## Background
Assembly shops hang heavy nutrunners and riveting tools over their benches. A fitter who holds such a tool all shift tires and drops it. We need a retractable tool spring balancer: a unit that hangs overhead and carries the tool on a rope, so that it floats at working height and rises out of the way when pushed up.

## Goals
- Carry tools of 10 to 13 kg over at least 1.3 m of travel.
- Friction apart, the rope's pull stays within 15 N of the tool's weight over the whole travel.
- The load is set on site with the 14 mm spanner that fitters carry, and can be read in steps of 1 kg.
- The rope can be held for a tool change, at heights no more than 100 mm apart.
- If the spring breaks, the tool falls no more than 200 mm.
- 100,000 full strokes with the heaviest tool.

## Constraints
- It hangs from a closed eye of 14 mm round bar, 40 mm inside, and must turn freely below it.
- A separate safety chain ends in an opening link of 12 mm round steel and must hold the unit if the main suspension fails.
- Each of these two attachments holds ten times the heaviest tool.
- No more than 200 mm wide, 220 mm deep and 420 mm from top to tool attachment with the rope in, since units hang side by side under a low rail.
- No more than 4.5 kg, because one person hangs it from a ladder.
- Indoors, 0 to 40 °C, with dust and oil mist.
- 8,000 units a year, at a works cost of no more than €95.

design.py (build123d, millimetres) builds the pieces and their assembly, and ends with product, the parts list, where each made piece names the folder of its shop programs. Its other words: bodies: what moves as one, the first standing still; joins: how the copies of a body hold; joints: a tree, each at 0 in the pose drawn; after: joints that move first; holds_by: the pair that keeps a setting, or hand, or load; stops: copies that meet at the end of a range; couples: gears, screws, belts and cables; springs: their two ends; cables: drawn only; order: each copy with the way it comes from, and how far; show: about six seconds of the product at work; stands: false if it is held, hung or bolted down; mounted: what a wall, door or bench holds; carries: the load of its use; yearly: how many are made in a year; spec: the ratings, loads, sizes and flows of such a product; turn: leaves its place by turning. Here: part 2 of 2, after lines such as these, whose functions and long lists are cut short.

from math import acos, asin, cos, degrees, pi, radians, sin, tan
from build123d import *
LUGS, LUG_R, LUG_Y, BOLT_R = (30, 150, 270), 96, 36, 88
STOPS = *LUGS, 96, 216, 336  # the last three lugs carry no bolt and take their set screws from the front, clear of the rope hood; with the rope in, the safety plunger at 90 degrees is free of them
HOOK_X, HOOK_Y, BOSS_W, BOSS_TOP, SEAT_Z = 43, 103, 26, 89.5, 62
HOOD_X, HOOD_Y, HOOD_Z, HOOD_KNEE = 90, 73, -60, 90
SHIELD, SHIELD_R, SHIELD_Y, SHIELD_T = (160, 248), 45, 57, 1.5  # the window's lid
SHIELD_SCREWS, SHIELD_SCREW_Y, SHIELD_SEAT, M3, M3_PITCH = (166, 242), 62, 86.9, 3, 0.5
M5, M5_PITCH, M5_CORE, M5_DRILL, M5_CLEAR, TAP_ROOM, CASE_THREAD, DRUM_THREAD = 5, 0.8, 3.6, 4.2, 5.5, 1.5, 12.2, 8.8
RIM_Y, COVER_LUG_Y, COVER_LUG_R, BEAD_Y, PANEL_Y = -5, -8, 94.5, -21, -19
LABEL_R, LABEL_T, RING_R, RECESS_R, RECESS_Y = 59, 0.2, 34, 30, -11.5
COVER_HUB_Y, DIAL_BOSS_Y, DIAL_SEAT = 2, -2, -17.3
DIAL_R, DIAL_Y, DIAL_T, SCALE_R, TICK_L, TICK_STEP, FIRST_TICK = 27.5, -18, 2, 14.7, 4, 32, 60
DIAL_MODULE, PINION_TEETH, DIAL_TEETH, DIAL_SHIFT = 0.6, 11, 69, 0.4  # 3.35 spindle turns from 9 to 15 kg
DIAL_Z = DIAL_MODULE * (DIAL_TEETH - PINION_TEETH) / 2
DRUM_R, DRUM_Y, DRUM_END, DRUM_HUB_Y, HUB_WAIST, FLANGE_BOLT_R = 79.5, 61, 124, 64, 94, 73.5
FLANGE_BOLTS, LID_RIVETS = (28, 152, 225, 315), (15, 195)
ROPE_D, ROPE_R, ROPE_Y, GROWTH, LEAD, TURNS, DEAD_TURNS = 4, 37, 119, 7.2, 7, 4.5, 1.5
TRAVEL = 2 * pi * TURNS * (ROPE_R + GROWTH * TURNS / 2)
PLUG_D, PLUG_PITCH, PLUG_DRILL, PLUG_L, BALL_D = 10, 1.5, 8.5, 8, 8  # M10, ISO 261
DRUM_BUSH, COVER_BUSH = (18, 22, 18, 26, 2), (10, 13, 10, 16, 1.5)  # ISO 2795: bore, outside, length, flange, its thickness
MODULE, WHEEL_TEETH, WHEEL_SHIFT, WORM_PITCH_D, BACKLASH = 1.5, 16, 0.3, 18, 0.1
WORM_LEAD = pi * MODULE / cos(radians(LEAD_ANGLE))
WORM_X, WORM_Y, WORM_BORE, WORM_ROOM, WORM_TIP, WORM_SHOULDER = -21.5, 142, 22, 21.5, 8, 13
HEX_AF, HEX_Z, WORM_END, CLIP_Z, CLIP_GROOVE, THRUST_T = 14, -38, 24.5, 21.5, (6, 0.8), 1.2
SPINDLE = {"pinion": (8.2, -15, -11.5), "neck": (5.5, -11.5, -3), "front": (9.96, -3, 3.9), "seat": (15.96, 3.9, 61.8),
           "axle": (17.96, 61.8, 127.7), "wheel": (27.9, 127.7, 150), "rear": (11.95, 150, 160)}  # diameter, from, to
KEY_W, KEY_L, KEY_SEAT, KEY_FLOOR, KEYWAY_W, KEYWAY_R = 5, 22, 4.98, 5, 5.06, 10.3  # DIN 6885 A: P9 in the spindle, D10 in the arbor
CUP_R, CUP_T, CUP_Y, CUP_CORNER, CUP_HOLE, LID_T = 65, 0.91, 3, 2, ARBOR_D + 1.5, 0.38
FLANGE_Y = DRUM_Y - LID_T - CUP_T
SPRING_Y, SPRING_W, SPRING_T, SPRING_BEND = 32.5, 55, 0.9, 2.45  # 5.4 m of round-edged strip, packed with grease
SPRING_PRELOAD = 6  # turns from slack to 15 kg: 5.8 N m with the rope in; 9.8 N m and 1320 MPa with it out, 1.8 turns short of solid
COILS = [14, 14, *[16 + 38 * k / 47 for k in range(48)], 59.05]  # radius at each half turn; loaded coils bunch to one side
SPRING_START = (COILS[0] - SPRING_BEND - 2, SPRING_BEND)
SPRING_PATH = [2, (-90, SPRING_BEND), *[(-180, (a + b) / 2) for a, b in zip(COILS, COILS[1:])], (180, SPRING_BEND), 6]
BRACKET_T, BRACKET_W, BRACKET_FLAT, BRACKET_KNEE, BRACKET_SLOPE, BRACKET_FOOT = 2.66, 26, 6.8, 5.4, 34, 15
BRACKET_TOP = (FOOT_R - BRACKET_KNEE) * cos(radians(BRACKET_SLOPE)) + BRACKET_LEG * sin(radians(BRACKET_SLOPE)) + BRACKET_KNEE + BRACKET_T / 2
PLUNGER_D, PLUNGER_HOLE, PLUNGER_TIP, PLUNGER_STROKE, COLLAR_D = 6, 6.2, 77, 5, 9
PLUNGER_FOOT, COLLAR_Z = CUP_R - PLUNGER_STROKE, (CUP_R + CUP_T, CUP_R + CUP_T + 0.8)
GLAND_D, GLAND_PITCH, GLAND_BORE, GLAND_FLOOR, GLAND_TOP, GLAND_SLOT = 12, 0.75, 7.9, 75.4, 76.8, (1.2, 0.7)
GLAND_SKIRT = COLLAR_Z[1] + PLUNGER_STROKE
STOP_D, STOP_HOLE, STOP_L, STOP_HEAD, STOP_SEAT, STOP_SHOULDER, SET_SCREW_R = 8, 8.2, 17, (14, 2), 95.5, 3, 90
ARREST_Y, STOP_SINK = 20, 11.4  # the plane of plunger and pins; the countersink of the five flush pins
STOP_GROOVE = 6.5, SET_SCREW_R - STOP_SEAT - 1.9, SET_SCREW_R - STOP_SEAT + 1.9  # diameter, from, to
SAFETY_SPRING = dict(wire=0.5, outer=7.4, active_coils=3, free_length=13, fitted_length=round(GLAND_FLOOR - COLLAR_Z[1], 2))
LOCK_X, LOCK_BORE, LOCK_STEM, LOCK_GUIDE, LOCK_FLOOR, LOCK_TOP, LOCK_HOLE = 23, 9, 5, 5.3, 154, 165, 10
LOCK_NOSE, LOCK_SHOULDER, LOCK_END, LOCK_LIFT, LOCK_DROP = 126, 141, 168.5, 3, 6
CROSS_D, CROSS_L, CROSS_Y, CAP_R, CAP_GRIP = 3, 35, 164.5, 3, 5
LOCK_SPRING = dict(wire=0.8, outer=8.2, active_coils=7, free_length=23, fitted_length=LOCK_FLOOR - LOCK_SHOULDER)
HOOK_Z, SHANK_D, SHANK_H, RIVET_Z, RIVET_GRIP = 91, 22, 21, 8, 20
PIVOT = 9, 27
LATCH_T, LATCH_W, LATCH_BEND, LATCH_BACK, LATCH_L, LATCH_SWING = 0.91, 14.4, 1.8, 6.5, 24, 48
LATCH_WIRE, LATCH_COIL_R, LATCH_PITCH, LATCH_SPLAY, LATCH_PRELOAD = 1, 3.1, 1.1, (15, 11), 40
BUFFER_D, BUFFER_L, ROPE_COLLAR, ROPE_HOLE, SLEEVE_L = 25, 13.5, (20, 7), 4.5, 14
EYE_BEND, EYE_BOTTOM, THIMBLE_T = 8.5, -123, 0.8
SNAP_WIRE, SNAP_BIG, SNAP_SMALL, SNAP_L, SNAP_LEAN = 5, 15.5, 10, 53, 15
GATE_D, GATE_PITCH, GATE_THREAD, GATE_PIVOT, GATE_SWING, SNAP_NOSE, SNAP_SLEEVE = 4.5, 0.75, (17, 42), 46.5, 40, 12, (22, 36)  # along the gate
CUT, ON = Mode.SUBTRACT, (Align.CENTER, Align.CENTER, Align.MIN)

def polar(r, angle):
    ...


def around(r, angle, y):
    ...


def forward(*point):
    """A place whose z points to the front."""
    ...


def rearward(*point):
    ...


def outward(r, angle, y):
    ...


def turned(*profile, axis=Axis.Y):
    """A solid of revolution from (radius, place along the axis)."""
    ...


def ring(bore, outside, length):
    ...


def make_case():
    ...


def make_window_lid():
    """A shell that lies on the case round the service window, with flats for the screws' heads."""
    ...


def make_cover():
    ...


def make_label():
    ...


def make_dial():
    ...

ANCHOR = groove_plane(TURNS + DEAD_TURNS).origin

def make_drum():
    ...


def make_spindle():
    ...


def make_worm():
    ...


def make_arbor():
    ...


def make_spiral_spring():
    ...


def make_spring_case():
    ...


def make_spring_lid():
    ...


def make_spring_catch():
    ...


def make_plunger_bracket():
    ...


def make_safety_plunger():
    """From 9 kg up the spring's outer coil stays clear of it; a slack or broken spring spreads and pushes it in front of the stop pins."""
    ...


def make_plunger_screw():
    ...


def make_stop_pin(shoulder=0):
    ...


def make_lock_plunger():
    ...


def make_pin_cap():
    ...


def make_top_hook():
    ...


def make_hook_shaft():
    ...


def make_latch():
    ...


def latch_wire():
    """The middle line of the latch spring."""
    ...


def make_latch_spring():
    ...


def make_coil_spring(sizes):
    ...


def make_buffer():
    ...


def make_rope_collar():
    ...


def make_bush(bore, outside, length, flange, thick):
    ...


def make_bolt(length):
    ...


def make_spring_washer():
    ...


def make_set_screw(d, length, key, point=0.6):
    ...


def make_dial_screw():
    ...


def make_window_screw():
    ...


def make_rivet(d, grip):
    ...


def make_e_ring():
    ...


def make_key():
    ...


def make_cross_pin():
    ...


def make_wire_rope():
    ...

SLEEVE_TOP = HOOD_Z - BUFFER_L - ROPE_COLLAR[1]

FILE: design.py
def eye_line(legs, splay=20):
    """The middle line of the rope round the thimble, from the bottom of the eye."""
    with BuildLine(Plane.YZ) as line:
        bend = CenterArc((0, EYE_BEND), EYE_BEND, 180 - splay, 180 + 2 * splay)
        for side in (1, -1):
            x, y = polar(EYE_BEND, splay)
            PolarLine((side * x, EYE_BEND + y), legs, 90 + side * splay)
    return line.wire()


def make_rope_eye():
    path = eye_line(17.2)
    with BuildPart() as eye:
        with BuildSketch(Plane(path @ 0, z_dir=path % 0)):
            Circle(ROPE_D / 2)
        sweep(path=path)
        with BuildSketch(Plane.XY.offset(SLEEVE_TOP - EYE_BOTTOM)):  # swaged sleeve
            SlotOverall(12.5, 8.5, rotation=90)
        extrude(amount=-SLEEVE_L - 2)
        with Locations((0, 0, SLEEVE_TOP - EYE_BOTTOM)):
            Cylinder(ROPE_D / 2, HOOD_Z - SLEEVE_TOP, align=ON)
    return eye.part


def make_thimble():
    path = eye_line(13)
    with BuildPart() as thimble:
        with BuildSketch(Plane.XZ):
            Circle(ROPE_D / 2 + THIMBLE_T)
            Circle(ROPE_D / 2, mode=CUT)
            split(bisect_by=Plane.XZ, keep=Keep.BOTTOM)
        sweep(path=path.trim(0.5, 1))
        mirror(about=Plane.XZ)
    return thimble.part


SNAP_TAPER = degrees(asin((SNAP_BIG - SNAP_SMALL) / SNAP_L))
GATE = Pos(around(SNAP_BIG, -SNAP_TAPER, 0)) * Rot(Y=180 + SNAP_TAPER)  # z runs down the gate's side


def make_snap_hook():
    side = SNAP_L * cos(radians(SNAP_TAPER))
    with BuildPart() as hook:
        with BuildLine(Plane.XZ) as line:
            PolarLine(polar(SNAP_BIG, -SNAP_TAPER), SNAP_NOSE, -90 - SNAP_TAPER)
            CenterArc((0, 0), SNAP_BIG, -SNAP_TAPER, 180 + 2 * SNAP_TAPER)
            PolarLine(polar(SNAP_BIG, 180 + SNAP_TAPER), side, SNAP_TAPER - 90)
            CenterArc((0, -SNAP_L), SNAP_SMALL, 180 + SNAP_TAPER, 180 - 2 * SNAP_TAPER)
        path = line.wire()
        with BuildSketch(Plane(path @ 0, z_dir=path % 0)):
            Circle(SNAP_WIRE / 2)
        sweep(path=path)
        with Locations(GATE * Pos(Z=SNAP_NOSE)):  # nose, lapped with the gate
            Cylinder(GATE_D / 2 - 0.2, 4.5, align=ON)
            with Locations((2, 0, 1.5)):
                Box(4, 5, 4, align=ON, mode=CUT)
        with Locations(GATE * forward(0, 0, GATE_PIVOT)):  # tongue and rivet
            Cylinder(1.1, 6.6)
            with Locations((0, 2.5)):
                Box(4, 9, 2)
    return hook.part


def make_snap_gate():
    lap, shoulder = GATE_THREAD
    with BuildPart() as gate:
        add(turned((0, lap - 3), (GATE_D / 2, lap - 3), (GATE_D / 2, shoulder), (3, shoulder, 0.5), (3, GATE_PIVOT + 4.5, 1.5), (0, GATE_PIVOT + 4.5), axis=Axis.Z))
        with Locations((-2, 0, lap - 2)):
            Box(4, 5, 4, mode=CUT)
        with Locations(forward(0, 0, GATE_PIVOT)):
            Hole(1.15)
            with Locations((0, 1.5)):
                Box(7, 9, 2.2, mode=CUT)
    return gate.part


def make_snap_sleeve():
    with BuildPart() as sleeve:
        add(ring(GATE_D, 8.5, SNAP_SLEEVE[1] - SNAP_SLEEVE[0]))
        chamfer(sleeve.edges().filter_by(GeomType.CIRCLE).group_by(SortBy.RADIUS)[-1], 0.8)
    return sleeve.part


SNAP_DROP = SNAP_BIG - ROPE_D / 2 - THIMBLE_T - SNAP_WIRE / 2
HEIGHT = (SNAP_DROP + SNAP_L) * cos(radians(SNAP_LEAN)) + SNAP_SMALL + SNAP_WIRE / 2 - EYE_BOTTOM  # of the spindle above the snap hook's foot
SNAP = Pos(ROPE_R, ROPE_Y, EYE_BOTTOM) * Rot(Y=SNAP_LEAN) * Pos(0, 0, -SNAP_DROP)

if __name__ == "__main__":
    cover_bolt, drum_bolt, washer, stop_pin, set_screw = make_bolt(20), make_bolt(10), make_spring_washer(), make_stop_pin(), make_set_screw(M5, 12, 2.5, 1.9)
    drum_bush, pin_cap, lid_rivet, window_screw = make_bush(*DRUM_BUSH), make_pin_cap(), make_rivet(3, 1.3), make_window_screw()
    hook = Pos(HOOK_X, HOOK_Y, HOOK_Z)
    pivot = hook * Pos(PIVOT[0], 0, PIVOT[1])
    worm = Pos(WORM_X, WORM_Y, 0)
    cross = Pos(LOCK_X, CROSS_Y, 0)
    eye = Pos(ROPE_R, ROPE_Y, EYE_BOTTOM)
    assembly = Compound(children=[
        Location() * make_case(),  # Case-1
        Location() * make_cover(),  # Cover-1
        rearward(0, COVER_HUB_Y, 0) * make_bush(*COVER_BUSH),  # Cover bush-1
        *[forward(*around(BOLT_R, a, COVER_LUG_Y)) * washer for a in LUGS],  # Spring washer
        *[forward(*around(BOLT_R, a, COVER_LUG_Y - 1.2)) * Rot(Z=a - 30) * cover_bolt for a in LUGS],  # Cover bolt
        forward(0, PANEL_Y, 0) * make_label(),  # Label-1
        Pos(0, 0, DIAL_Z) * make_dial(),  # Dial-1
        forward(0, RECESS_Y, DIAL_Z) * Rot(Z=-58) * make_dial_screw(),  # Dial screw-1
        hook * make_top_hook(),  # Top hook-1
        Pos(HOOK_X, HOOK_Y, SEAT_Z) * Rot(Y=180) * make_hook_shaft(),  # Hook shaft-1
        hook * forward(0, -RIVET_GRIP / 2, RIVET_Z) * make_rivet(5, RIVET_GRIP),  # Hook rivet-1
        pivot * make_latch(),  # Latch-1
        pivot * forward(0, -8.25, 0) * make_rivet(3, 16.5),  # Latch rivet-1
        pivot * forward(0, 0, 0) * Rot(Z=180 + LATCH_SPLAY[0]) * make_latch_spring(),  # Latch spring-1
        Location() * make_spindle(),  # Spindle-1
        forward(0, SPINDLE["wheel"][1], 0) * ring(18, 25, 1.5),  # Spindle washer-1
        outward(KEY_FLOOR, 180, SPRING_Y) * make_key(),  # Key-1
        Location() * make_arbor(),  # Arbor-1
        worm * make_worm(),  # Worm-1
        worm * Pos(0, 0, WORM_SHOULDER) * ring(WORM_TIP, 14, THRUST_T),  # Thrust washer-1
        worm * Pos(0, 0, CLIP_Z + 0.05) * make_e_ring(),  # E-ring-1
        Location() * make_drum(),  # Drum-1
        *[place * drum_bush for place in (forward(0, DRUM_HUB_Y, 0), rearward(0, DRUM_END, 0))],  # Drum bush
        Location() * make_wire_rope(),  # Wire rope-1
        outward(ANCHOR.X + BALL_D / 2 + PLUG_L, 0, ANCHOR.Y) * make_set_screw(PLUG_D, PLUG_L, 5),  # Anchor plug-1
        Pos(0, SPRING_Y, 0) * make_spiral_spring(),  # Spiral spring-1
        Location() * make_spring_case(),  # Spring case-1
        Pos(0, SPRING_Y, 0) * make_spring_catch(),  # Spring catch-1
        forward(0, DRUM_Y, 0) * make_spring_lid(),  # Spring case lid-1
        *[rearward(*around(FLANGE_BOLT_R, a, DRUM_Y)) * lid_rivet for a in LID_RIVETS],  # Lid rivet
        *[forward(*around(FLANGE_BOLT_R, a, FLANGE_Y)) * washer for a in FLANGE_BOLTS],  # Spring washer
        *[forward(*around(FLANGE_BOLT_R, a, FLANGE_Y - 1.2)) * drum_bolt for a in FLANGE_BOLTS],  # Drum bolt
        Pos(0, ARREST_Y, BRACKET_TOP) * make_plunger_bracket(),  # Plunger bracket-1
        Pos(0, ARREST_Y, 0) * make_safety_plunger(),  # Safety plunger-1
        Pos(0, ARREST_Y, COLLAR_Z[1]) * make_coil_spring(SAFETY_SPRING),  # Safety spring-1
        Pos(0, ARREST_Y, 0) * make_plunger_screw(),  # Plunger screw-1
        outward(STOP_SEAT, LUGS[0], ARREST_Y) * make_stop_pin(STOP_SHOULDER),  # Shouldered stop pin-1
        *[outward(STOP_SEAT, a, ARREST_Y) * stop_pin for a in STOPS[1:]],  # Stop pin
        *[rearward(*around(SET_SCREW_R, a, ARREST_Y + STOP_GROOVE[0] / 2 + 12)) * set_screw for a in LUGS],  # Set screw
        *[forward(*around(SET_SCREW_R, a, ARREST_Y - STOP_GROOVE[0] / 2 - 12)) * set_screw for a in STOPS[3:]],  # Set screw
        Location() * make_window_lid(),  # Window lid-1
        *[outward(SHIELD_SEAT, a, SHIELD_SCREW_Y) * window_screw for a in SHIELD_SCREWS],  # Window screw
        Pos(LOCK_X, 0, 0) * make_lock_plunger(),  # Lock plunger-1
        rearward(LOCK_X, LOCK_SHOULDER, 0) * make_coil_spring(LOCK_SPRING),  # Lock spring-1
        cross * outward(-CROSS_L / 2, 0, 0) * make_cross_pin(),  # Cross pin-1
        *[cross * outward(CROSS_L / 2 - CAP_GRIP, a, 0) * pin_cap for a in (0, 180)],  # Pin cap
        Pos(ROPE_R, ROPE_Y, HOOD_Z - BUFFER_L) * make_buffer(),  # Buffer-1
        Pos(ROPE_R, ROPE_Y, SLEEVE_TOP) * make_rope_collar(),  # Rope collar-1
        eye * make_rope_eye(),  # Rope eye-1
        eye * make_thimble(),  # Thimble-1
        SNAP * make_snap_hook(),  # Snap hook-1
        SNAP * GATE * make_snap_gate(),  # Snap hook gate-1
        SNAP * GATE * Pos(0, 0, SNAP_SLEEVE[0]) * make_snap_sleeve(),  # Snap hook sleeve-1
    ])
    assembly.move(Pos(0, 0, HEIGHT))


def at(x, y, z):
    return [x, y, z + HEIGHT]


def copies(name, last, first=1):
    return [f"{name}-{k}" for k in range(first, last + 1)]


def ones(*names):
    return [f"{name}-1" for name in names]


def made(folder, material, finish, **more):
    return {"folder": folder, "material": material, "finish": finish, **more}


def thread(male, d, pitch, start, end):
    return {"male": male, "d": d, "pitch": pitch, "from": start, "to": end}


def put(names, way=None, travel=0, **more):
    return {"put": [names] if isinstance(names, str) else names, **({"from": way, "travel": travel} if way else {}), **more}


def latch_tip(end):
    return at(*(Pos(HOOK_X + PIVOT[0], HOOK_Y, HOOK_Z + PIVOT[1]) * Rot(X=90) * Rot(Z=180 + LATCH_SPLAY[0]) * Pos(latch_wire() @ end)).position)


YELLOW, FRONT, REAR, UP, DOWN, RIGHT, LEFT = "#f5c400 paint", [0, -1, 0], [0, 1, 0], [0, 0, 1], [0, 0, -1], [1, 0, 0], [-1, 0, 0]
ROPE_SET, SNAP_HOOK = "wire rope 4 mm 7x19 with ball end, loose thimble and swage sleeve", "snap hook with screw sleeve, wire 5"
RATED, ARREST = 147, 2500  # N: the heaviest tool, and the blow on a stop pin when it has fallen through the wider gap between two pins
DIAL_SPAN = 6 * TICK_STEP  # from 15 kg down to 9 kg
SPINDLE_SPAN = DIAL_SPAN * DIAL_TEETH / PINION_TEETH

product = {
    "name": "Retractable tool spring balancer, 9 to 15 kg",
    "yearly": 8000,
    "pieces": {
        "Case": made("case", "aluminium A380", YELLOW),
        "Cover": made("cover", "aluminium A380", YELLOW),
        "Window lid": made("window_lid", "acetal (POM)", "black plastic"),
        "Label": made("label", "PET", "white plastic"),
        "Dial": made("dial", "acetal (POM)", "#35e085 plastic"),
        "Top hook": made("top_hook", "alloy steel 42CrMo4", YELLOW),
        "Hook shaft": made("hook_shaft", "bolt steel 23MnB4", "blackened steel"),
        "Latch": made("latch", "steel DC01", YELLOW),
        "Latch spring": made("latch_spring", "stainless spring steel 301", "stainless steel", flexible=True),
        "Spindle": made("spindle", "case-hardening steel 16MnCr5", "blackened steel"),
        "Arbor": made("arbor", "steel C45", "blackened steel"),
        "Worm": made("worm", "case-hardening steel 16MnCr5", "blackened steel"),
        "Drum": made("drum", "aluminium A380", "aluminium"),
        "Spiral spring": made("spiral_spring", "spring steel", "blackened steel"),
        "Spring case": made("spring_case", "steel DC01", YELLOW),
        "Spring catch": made("spring_catch", "steel DC01", YELLOW),
        "Spring case lid": made("spring_case_lid", "galvanised steel DX51D", "zinc steel"),
        "Plunger bracket": made("plunger_bracket", "structural steel S355", YELLOW, threads=[thread(False, GLAND_D, GLAND_PITCH, [0, 0, 0], [0, 0, -BRACKET_T])]),
        "Safety plunger": made("safety_plunger", "steel C45", "blackened steel"),
        "Safety spring": made("safety_spring", "spring steel", "steel"),
        "Plunger screw": made("plunger_screw", "steel C45", "blackened steel",
                              threads=[thread(True, GLAND_D, GLAND_PITCH, [0, 0, GLAND_TOP], [0, 0, GLAND_SKIRT])]),
        "Stop pin": made("stop_pin", "bolt steel 23MnB4", YELLOW),
        "Shouldered stop pin": made("shouldered_stop_pin", "bolt steel 23MnB4", "blackened steel"),
        "Lock plunger": made("lock_plunger", "steel C45", "blackened steel"),
        "Lock spring": made("lock_spring", "spring steel", "steel"),
        "Pin cap": made("pin_cap", "TPE", "black plastic"),
        "Buffer": made("buffer", "rubber NBR", "black rubber"),
        "Rope collar": made("rope_collar", "aluminium 6061-T6", "aluminium"),
        "Cover bush": {"bought": "sintered bronze flanged bush ISO 2795 10x13x10", "material": "sintered bronze", "finish": "bronze"},
        "Drum bush": {"bought": "sintered bronze flanged bush ISO 2795 18x22x18", "material": "sintered bronze", "finish": "bronze"},
        "Spring washer": {"bought": "spring lock washer DIN 127 B5", "material": "spring steel", "finish": "zinc steel"},
        "Cover bolt": {"bought": "ISO4017 M5x20"},
        "Drum bolt": {"bought": "ISO4017 M5x10"},
        "Set screw": {"bought": "cone point socket set screw ISO 4027 M5x12, thread lock", "material": "steel", "finish": "blackened steel", "threads": [thread(True, M5, M5_PITCH, [0, 0, 0], [0, 0, -10])]},
        "Dial screw": {"bought": "slotted shoulder screw DIN 923 M5x6, thread lock", "material": "steel", "finish": "blackened steel", "threads": [thread(True, M5, M5_PITCH, [0, 0, 0], [0, 0, -7])]},
        "Window screw": {"bought": "slotted pan head screw ISO 1580 M3x4, thread lock", "material": "steel", "finish": "blackened steel", "threads": [thread(True, M3, M3_PITCH, [0, 0, 0], [0, 0, -4])]},
        "Anchor plug": {"bought": "flat point socket set screw ISO 4026 M10x8, thread lock", "material": "steel", "finish": "blackened steel",
                        "threads": [thread(True, PLUG_D, PLUG_PITCH, [0, 0, 0], [0, 0, -PLUG_L])]},
        "Hook rivet": {"bought": "RIVET 5x20", "finish": YELLOW},
        "Latch rivet": {"bought": "RIVET 3x16.5", "finish": YELLOW},  # set to length, so that the latch stays free
        "Lid rivet": {"bought": "RIVET 3x1.3"},
        "Spindle washer": {"bought": "support washer DIN 988 18x25x1.5", "material": "spring steel", "finish": "steel"},
        "Thrust washer": {"bought": "support washer DIN 988 8x14x1.2", "material": "spring steel", "finish": "steel"},
        "E-ring": {"bought": "DIN6799 6"},
        "Key": {"bought": "parallel key DIN 6885 A 5x5x22", "material": "steel C45", "finish": "steel"},
        "Cross pin": {"bought": "centre-grooved pin ISO 8742 3x35", "material": "steel", "finish": "steel"},
        "Wire rope": {"bought": ROPE_SET, "material": "steel wire rope", "finish": "zinc steel", "grams": 135},
        "Rope eye": {"bought": ROPE_SET, "material": "steel wire rope", "finish": "zinc steel", "grams": 10},  # the same rope's end, in one with its aluminium sleeve
        "Thimble": {"bought": ROPE_SET, "material": "steel", "finish": "zinc steel"},
        "Snap hook": {"bought": SNAP_HOOK, "material": "steel", "finish": "dark grey steel"},
        "Snap hook gate": {"bought": SNAP_HOOK, "material": "steel", "finish": "dark grey steel", "threads": [thread(True, GATE_D, GATE_PITCH, *[[0, 0, z] for z in GATE_THREAD])]},
        "Snap hook sleeve": {"bought": SNAP_HOOK, "material": "steel", "finish": "zinc steel", "threads": [thread(False, GATE_D, GATE_PITCH, [0, 0, 0], [0, 0, SNAP_SLEEVE[1] - SNAP_SLEEVE[0]])]},
    },
    "bodies": {
        "hook": ones("Top hook", "Hook shaft", "Hook rivet", "Latch rivet", "Latch spring"),
        "latch": ones("Latch"),
        "case": ones("Case", "Cover", "Cover bush", "Label", "Dial screw", "Lock spring", "Shouldered stop pin", "Window lid")
        + copies("Cover bolt", 3) + copies("Spring washer", 3) + copies("Stop pin", 5) + copies("Set screw", 6) + copies("Window screw", 2),
        "worm": ones("Worm", "Thrust washer", "E-ring"),
        "spindle": ones("Spindle", "Spindle washer", "Key", "Arbor"),
        "dial": ones("Dial"),
        "drum": ones("Drum", "Wire rope", "Anchor plug", "Spiral spring", "Spring case", "Spring catch", "Spring case lid", "Plunger bracket", "Plunger screw", "Safety spring")
        + copies("Drum bush", 2) + copies("Lid rivet", 2) + copies("Drum bolt", 4) + copies("Spring washer", 7, 4),
        "safety plunger": ones("Safety plunger"),
        "lock": ones("Lock plunger", "Cross pin") + copies("Pin cap", 2),
        "load": ones("Rope eye", "Thimble", "Buffer", "Rope collar", "Snap hook"),  # buffer and collar ride loose on the rope, and the snap hook swings in the thimble
        "gate": ones("Snap hook gate"),
        "sleeve": ones("Snap hook sleeve"),
    },
    "joins": [
        ["Cover bush-1", "Cover-1", "press"], ["Label-1", "Cover-1", "glue"], ["Key-1", "Spindle-1", "press"],
        *[[bush, "Drum-1", "press"] for bush in copies("Drum bush", 2)],
        ["Spring catch-1", "Spring case-1", "weld"], ["Plunger bracket-1", "Spring case-1", "weld"],  # two spot welds of 5 to a foot
        ["Plunger screw-1", "Plunger bracket-1", "glue"],  # screwed in flush with thread lock
        ["Cross pin-1", "Lock plunger-1", "press"], *[[cap, "Cross pin-1", "press"] for cap in copies("Pin cap", 2)],
        ["Wire rope-1", "Drum-1", "linked"], ["Snap hook-1", "Thimble-1", "linked"],
        ["Rope eye-1", "Thimble-1", "tie"],  # led round the thimble and swaged
    ],
    "joints": [
        {"name": "swivel", "type": "hinge", "on": "hook", "moves": "case", "at": at(HOOK_X, HOOK_Y, BOSS_TOP), "axis": UP},
        {"name": "latch", "type": "hinge", "on": "hook", "moves": "latch", "at": at(HOOK_X + PIVOT[0], HOOK_Y, HOOK_Z + PIVOT[1]), "axis": FRONT, "range": [0, LATCH_SWING]},
        # from a slack spring to the 15 kg setting; neither end has a stop; the wheel's pocket is packed with MoS2 grease
        {"name": "worm", "type": "hinge", "on": "case", "moves": "worm", "at": at(WORM_X, WORM_Y, 0), "axis": UP, "range": [-360 * SPRING_PRELOAD * WHEEL_TEETH, 0]},
        {"name": "spindle", "type": "hinge", "on": "case", "moves": "spindle", "at": at(0, WORM_Y, 0), "axis": FRONT},
        {"name": "dial", "type": "hinge", "on": "case", "moves": "dial", "at": at(0, RECESS_Y, DIAL_Z), "axis": FRONT},
        # the rated travel; there is no lower stop, and one and a half turns of rope remain
        {"name": "drum", "type": "hinge", "on": "case", "moves": "drum", "at": at(0, DRUM_Y, 0), "axis": REAR, "range": [0, 360 * TURNS], "holds_by": "load"},
        {"name": "rope", "type": "cord", "on": "case", "moves": "load", "at": at(ROPE_R, ROPE_Y, HOOD_Z + 4), "axis": DOWN, "range": [0, TRAVEL]},
        {"name": "arrest", "type": "slide", "on": "drum", "moves": "safety plunger", "at": at(0, ARREST_Y, CUP_R), "axis": UP, "range": [0, PLUNGER_STROKE]},
        {"name": "lock", "type": "turn-slide", "on": "case", "moves": "lock", "at": at(LOCK_X, LOCK_FLOOR, 0), "axis": REAR,
         "range": {"slide": [-LOCK_DROP, LOCK_LIFT], "turn": [0, 90]}, "after": {"lock.slide": LOCK_LIFT, "lock.turn": 90}},  # it turns only when lifted, and drops only in the deep notch
        {"name": "gate", "type": "hinge", "on": "load", "moves": "gate", "at": at(*(SNAP * GATE * Pos(Z=GATE_PIVOT)).position), "axis": FRONT, "range": [0, GATE_SWING],
         "holds_by": ["Snap hook gate-1", "Snap hook-1"]},  # shut by the bought hook's own spring
        {"name": "sleeve", "type": "screw", "on": "gate", "moves": "sleeve", "at": at(*(SNAP * GATE * Pos(Z=SNAP_SLEEVE[0])).position), "axis": (SNAP * GATE).z_axis.direction,
         "pitch": GATE_PITCH, "range": [360 * way / GATE_PITCH for way in (SNAP_NOSE - SNAP_SLEEVE[0], GATE_THREAD[1] - SNAP_SLEEVE[1])]},
    ],
    "stops": [
        {"joint": "latch", "at": 0, "between": ["Latch-1", "Top hook-1"]},
        {"joint": "lock.slide", "at": LOCK_LIFT, "between": ["Lock plunger-1", "Case-1"]},
        {"joint": "rope", "at": 0, "between": ["Buffer-1", "Case-1"]},
        {"joint": "arrest", "at": 0, "between": ["Safety plunger-1", "Spring case-1"]},
        {"joint": "arrest", "at": PLUNGER_STROKE, "between": ["Safety plunger-1", "Plunger screw-1"]},
    ],
    "couples": [
        {"follows": "spindle", "drive": "worm", "ratio": 1 / WHEEL_TEETH, "between": ["Spindle-1", "Worm-1"]},
        {"follows": "dial", "drive": "spindle", "ratio": PINION_TEETH / DIAL_TEETH, "between": ["Dial-1", "Spindle-1"]},
        {"follows": "rope", "drive": "drum", "ratio": TRAVEL / (360 * TURNS), "drum": "Drum-1"},
    ],
    "springs": [
        {"copy": "Spiral spring-1", "from": ["spindle", at(SPRING_START[0], SPRING_Y, SPRING_START[1])], "to": ["drum", at(COILS[-1] + 2 * SPRING_BEND, SPRING_Y, SPRING_PATH[-1])]},
        {"copy": "Latch spring-1", "from": ["hook", latch_tip(0)], "to": ["latch", latch_tip(1)]},
        {"copy": "Safety spring-1", "from": ["safety plunger", at(0, ARREST_Y, COLLAR_Z[1])], "to": ["drum", at(0, ARREST_Y, GLAND_FLOOR)]},
        {"copy": "Lock spring-1", "from": ["lock", at(LOCK_X, LOCK_SHOULDER, 0)], "to": ["case", at(LOCK_X, LOCK_FLOOR, 0)]},
    ],
    "cables": [{"d": ROPE_D, "finish": "zinc steel", "through": [["case", at(ROPE_R, ROPE_Y, 0), DOWN], ["case", at(ROPE_R, ROPE_Y, HOOD_Z + 4), DOWN], ["load", at(ROPE_R, ROPE_Y, SLEEVE_TOP - 5), DOWN]]}],
    "order": [
        put("Case-1"),
        {"group": "hook", "steps": [put("Top hook-1"), put("Latch spring-1", RIGHT, 30), put("Latch-1", path=[[12, 0, -12], [30, 0, 0]]), put("Latch rivet-1", FRONT, 25)]},
        put("Hook shaft-1", path=[[0, 0, -46], [0, -130, 0]]), put("@hook", UP, 25), put("Hook rivet-1", REAR, 30),
        put("Lock spring-1", FRONT, 165), put("Lock plunger-1", FRONT, 175), put("Cross pin-1", RIGHT, 40), put("Pin cap-1", RIGHT, 10), put("Pin cap-2", LEFT, 10),
        {"group": "cartridge", "steps": [
            put("Spring case-1"), put("Spring catch-1", REAR, 50), put("Plunger bracket-1", UP, 20), put("Spiral spring-1", REAR, 65), put("Arbor-1", REAR, 65),
            put("Spring case lid-1", REAR, 10), put(copies("Lid rivet", 2), REAR, 10),
            put("Safety plunger-1", UP, 25), put("Safety spring-1", UP, 20), put("Plunger screw-1", UP, 15)]},
        {"group": "reel", "steps": [
            put("Drum-1"), put("Drum bush-1", FRONT, 25), put("Drum bush-2", REAR, 25), put("Wire rope-1", in_place="wound"), put("Anchor plug-1", RIGHT, 15),
            {"group": "spindle", "steps": [put("Spindle-1"), put("Spindle washer-1", FRONT, 150)]},
            put("@spindle", REAR, 150), put("Key-1", LEFT, 15), put("@cartridge", FRONT, 85),
            put(copies("Spring washer", 7, 4), FRONT, 65), put(copies("Drum bolt", 4), FRONT, 70)]},
        put("@reel", FRONT, 170),
        {"group": "cover", "steps": [put("Cover-1"), put("Cover bush-1", REAR, 15)]},
        put("@cover", FRONT, 25), put(copies("Spring washer", 3), FRONT, 20), put(copies("Cover bolt", 3), FRONT, 30),
        {"group": "worm", "steps": [put("Worm-1"), put("Thrust washer-1", UP, 15)]},
        put("@worm", DOWN, 55, lead=WORM_LEAD, at=at(WORM_X, WORM_Y, 0)), put("E-ring-1", LEFT, 15),
        # the rope's bare end is threaded through buffer and collar, led round the thimble and swaged
        {"group": "rope end", "steps": [
            put("Buffer-1"), put("Rope collar-1", DOWN, 15), put(ones("Rope eye", "Thimble"), in_place="threaded"),
            put(ones("Snap hook", "Snap hook gate", "Snap hook sleeve"), in_place="opened")]},
        put("@rope end", DOWN, 30),
        # the worm now winds the rope in and the spring up, so the safety plunger is back before the stop pins go in
        *[put(pin, around(1, angle, 0), 25) for pin, angle in zip(ones("Shouldered stop pin") + copies("Stop pin", 5), STOPS)], put(copies("Set screw", 3), REAR, 20), put(copies("Set screw", 6, 4), FRONT, 20),
        put("Window lid-1", around(1, sum(SHIELD) / 2, 0), 20), *[put(screw, around(1, angle, 0), 15) for screw, angle in zip(copies("Window screw", 2), SHIELD_SCREWS)],
        put("Dial-1", FRONT, 15), put("Dial screw-1", FRONT, 20), put("Label-1", FRONT, 10),
    ],
    "show": [
        {"move": {"latch": LATCH_SWING}, "seconds": 0.5}, {"move": {"latch": 0}, "seconds": 0.4},
        {"move": {"drum": 270}, "seconds": 1.4}, {"move": {"drum": 0}, "seconds": 1.4},
        {"move": {"worm": -SPINDLE_SPAN * WHEEL_TEETH / 2}, "seconds": 1.5}, {"move": {"swivel": 360}, "seconds": 2},
    ],
    "carries": [{"on": ["Snap hook-1"], "newtons": RATED}],
    "stands": False,
    "mounted": ["Top hook-1"],
    "spec": {
        "size": [178, 190, 372], "celsius": [-10, 50],
        "grams": 5360,
        "mates": [["Worm-1", "spanner hexagon 14"], ["Top hook-1", "hook bowl 23"], ["Case-1", "safety chain eye 15"]],
        "work": [{"drive": "drum", "by": "spring", "out": "rope", "travel": 1500, "newtons": RATED},
                 {"drive": "worm", "by": "hand", "out": "dial", "travel": DIAL_SPAN}],  # through a 14 mm spanner
        "loads": [{"on": "Snap hook-1", "newtons": RATED, "way": DOWN}, {"on": "Case-1", "newtons": 10 * RATED, "way": DOWN, "at": at(HOOK_X, HOOK_Y, SEAT_Z)},
                  {"joint": "spindle", "newton_metres": 10.8}, {"on": "Stop pin-2", "newtons": ARREST, "way": LEFT, "at": at(0, ARREST_Y, STOP_L - STOP_SEAT - 1.5)},
                  {"on": "Plunger bracket-1", "newtons": ARREST, "way": LEFT, "at": at(-GLAND_D / 2, ARREST_Y, BRACKET_TOP - BRACKET_T / 2)}],
    },
}
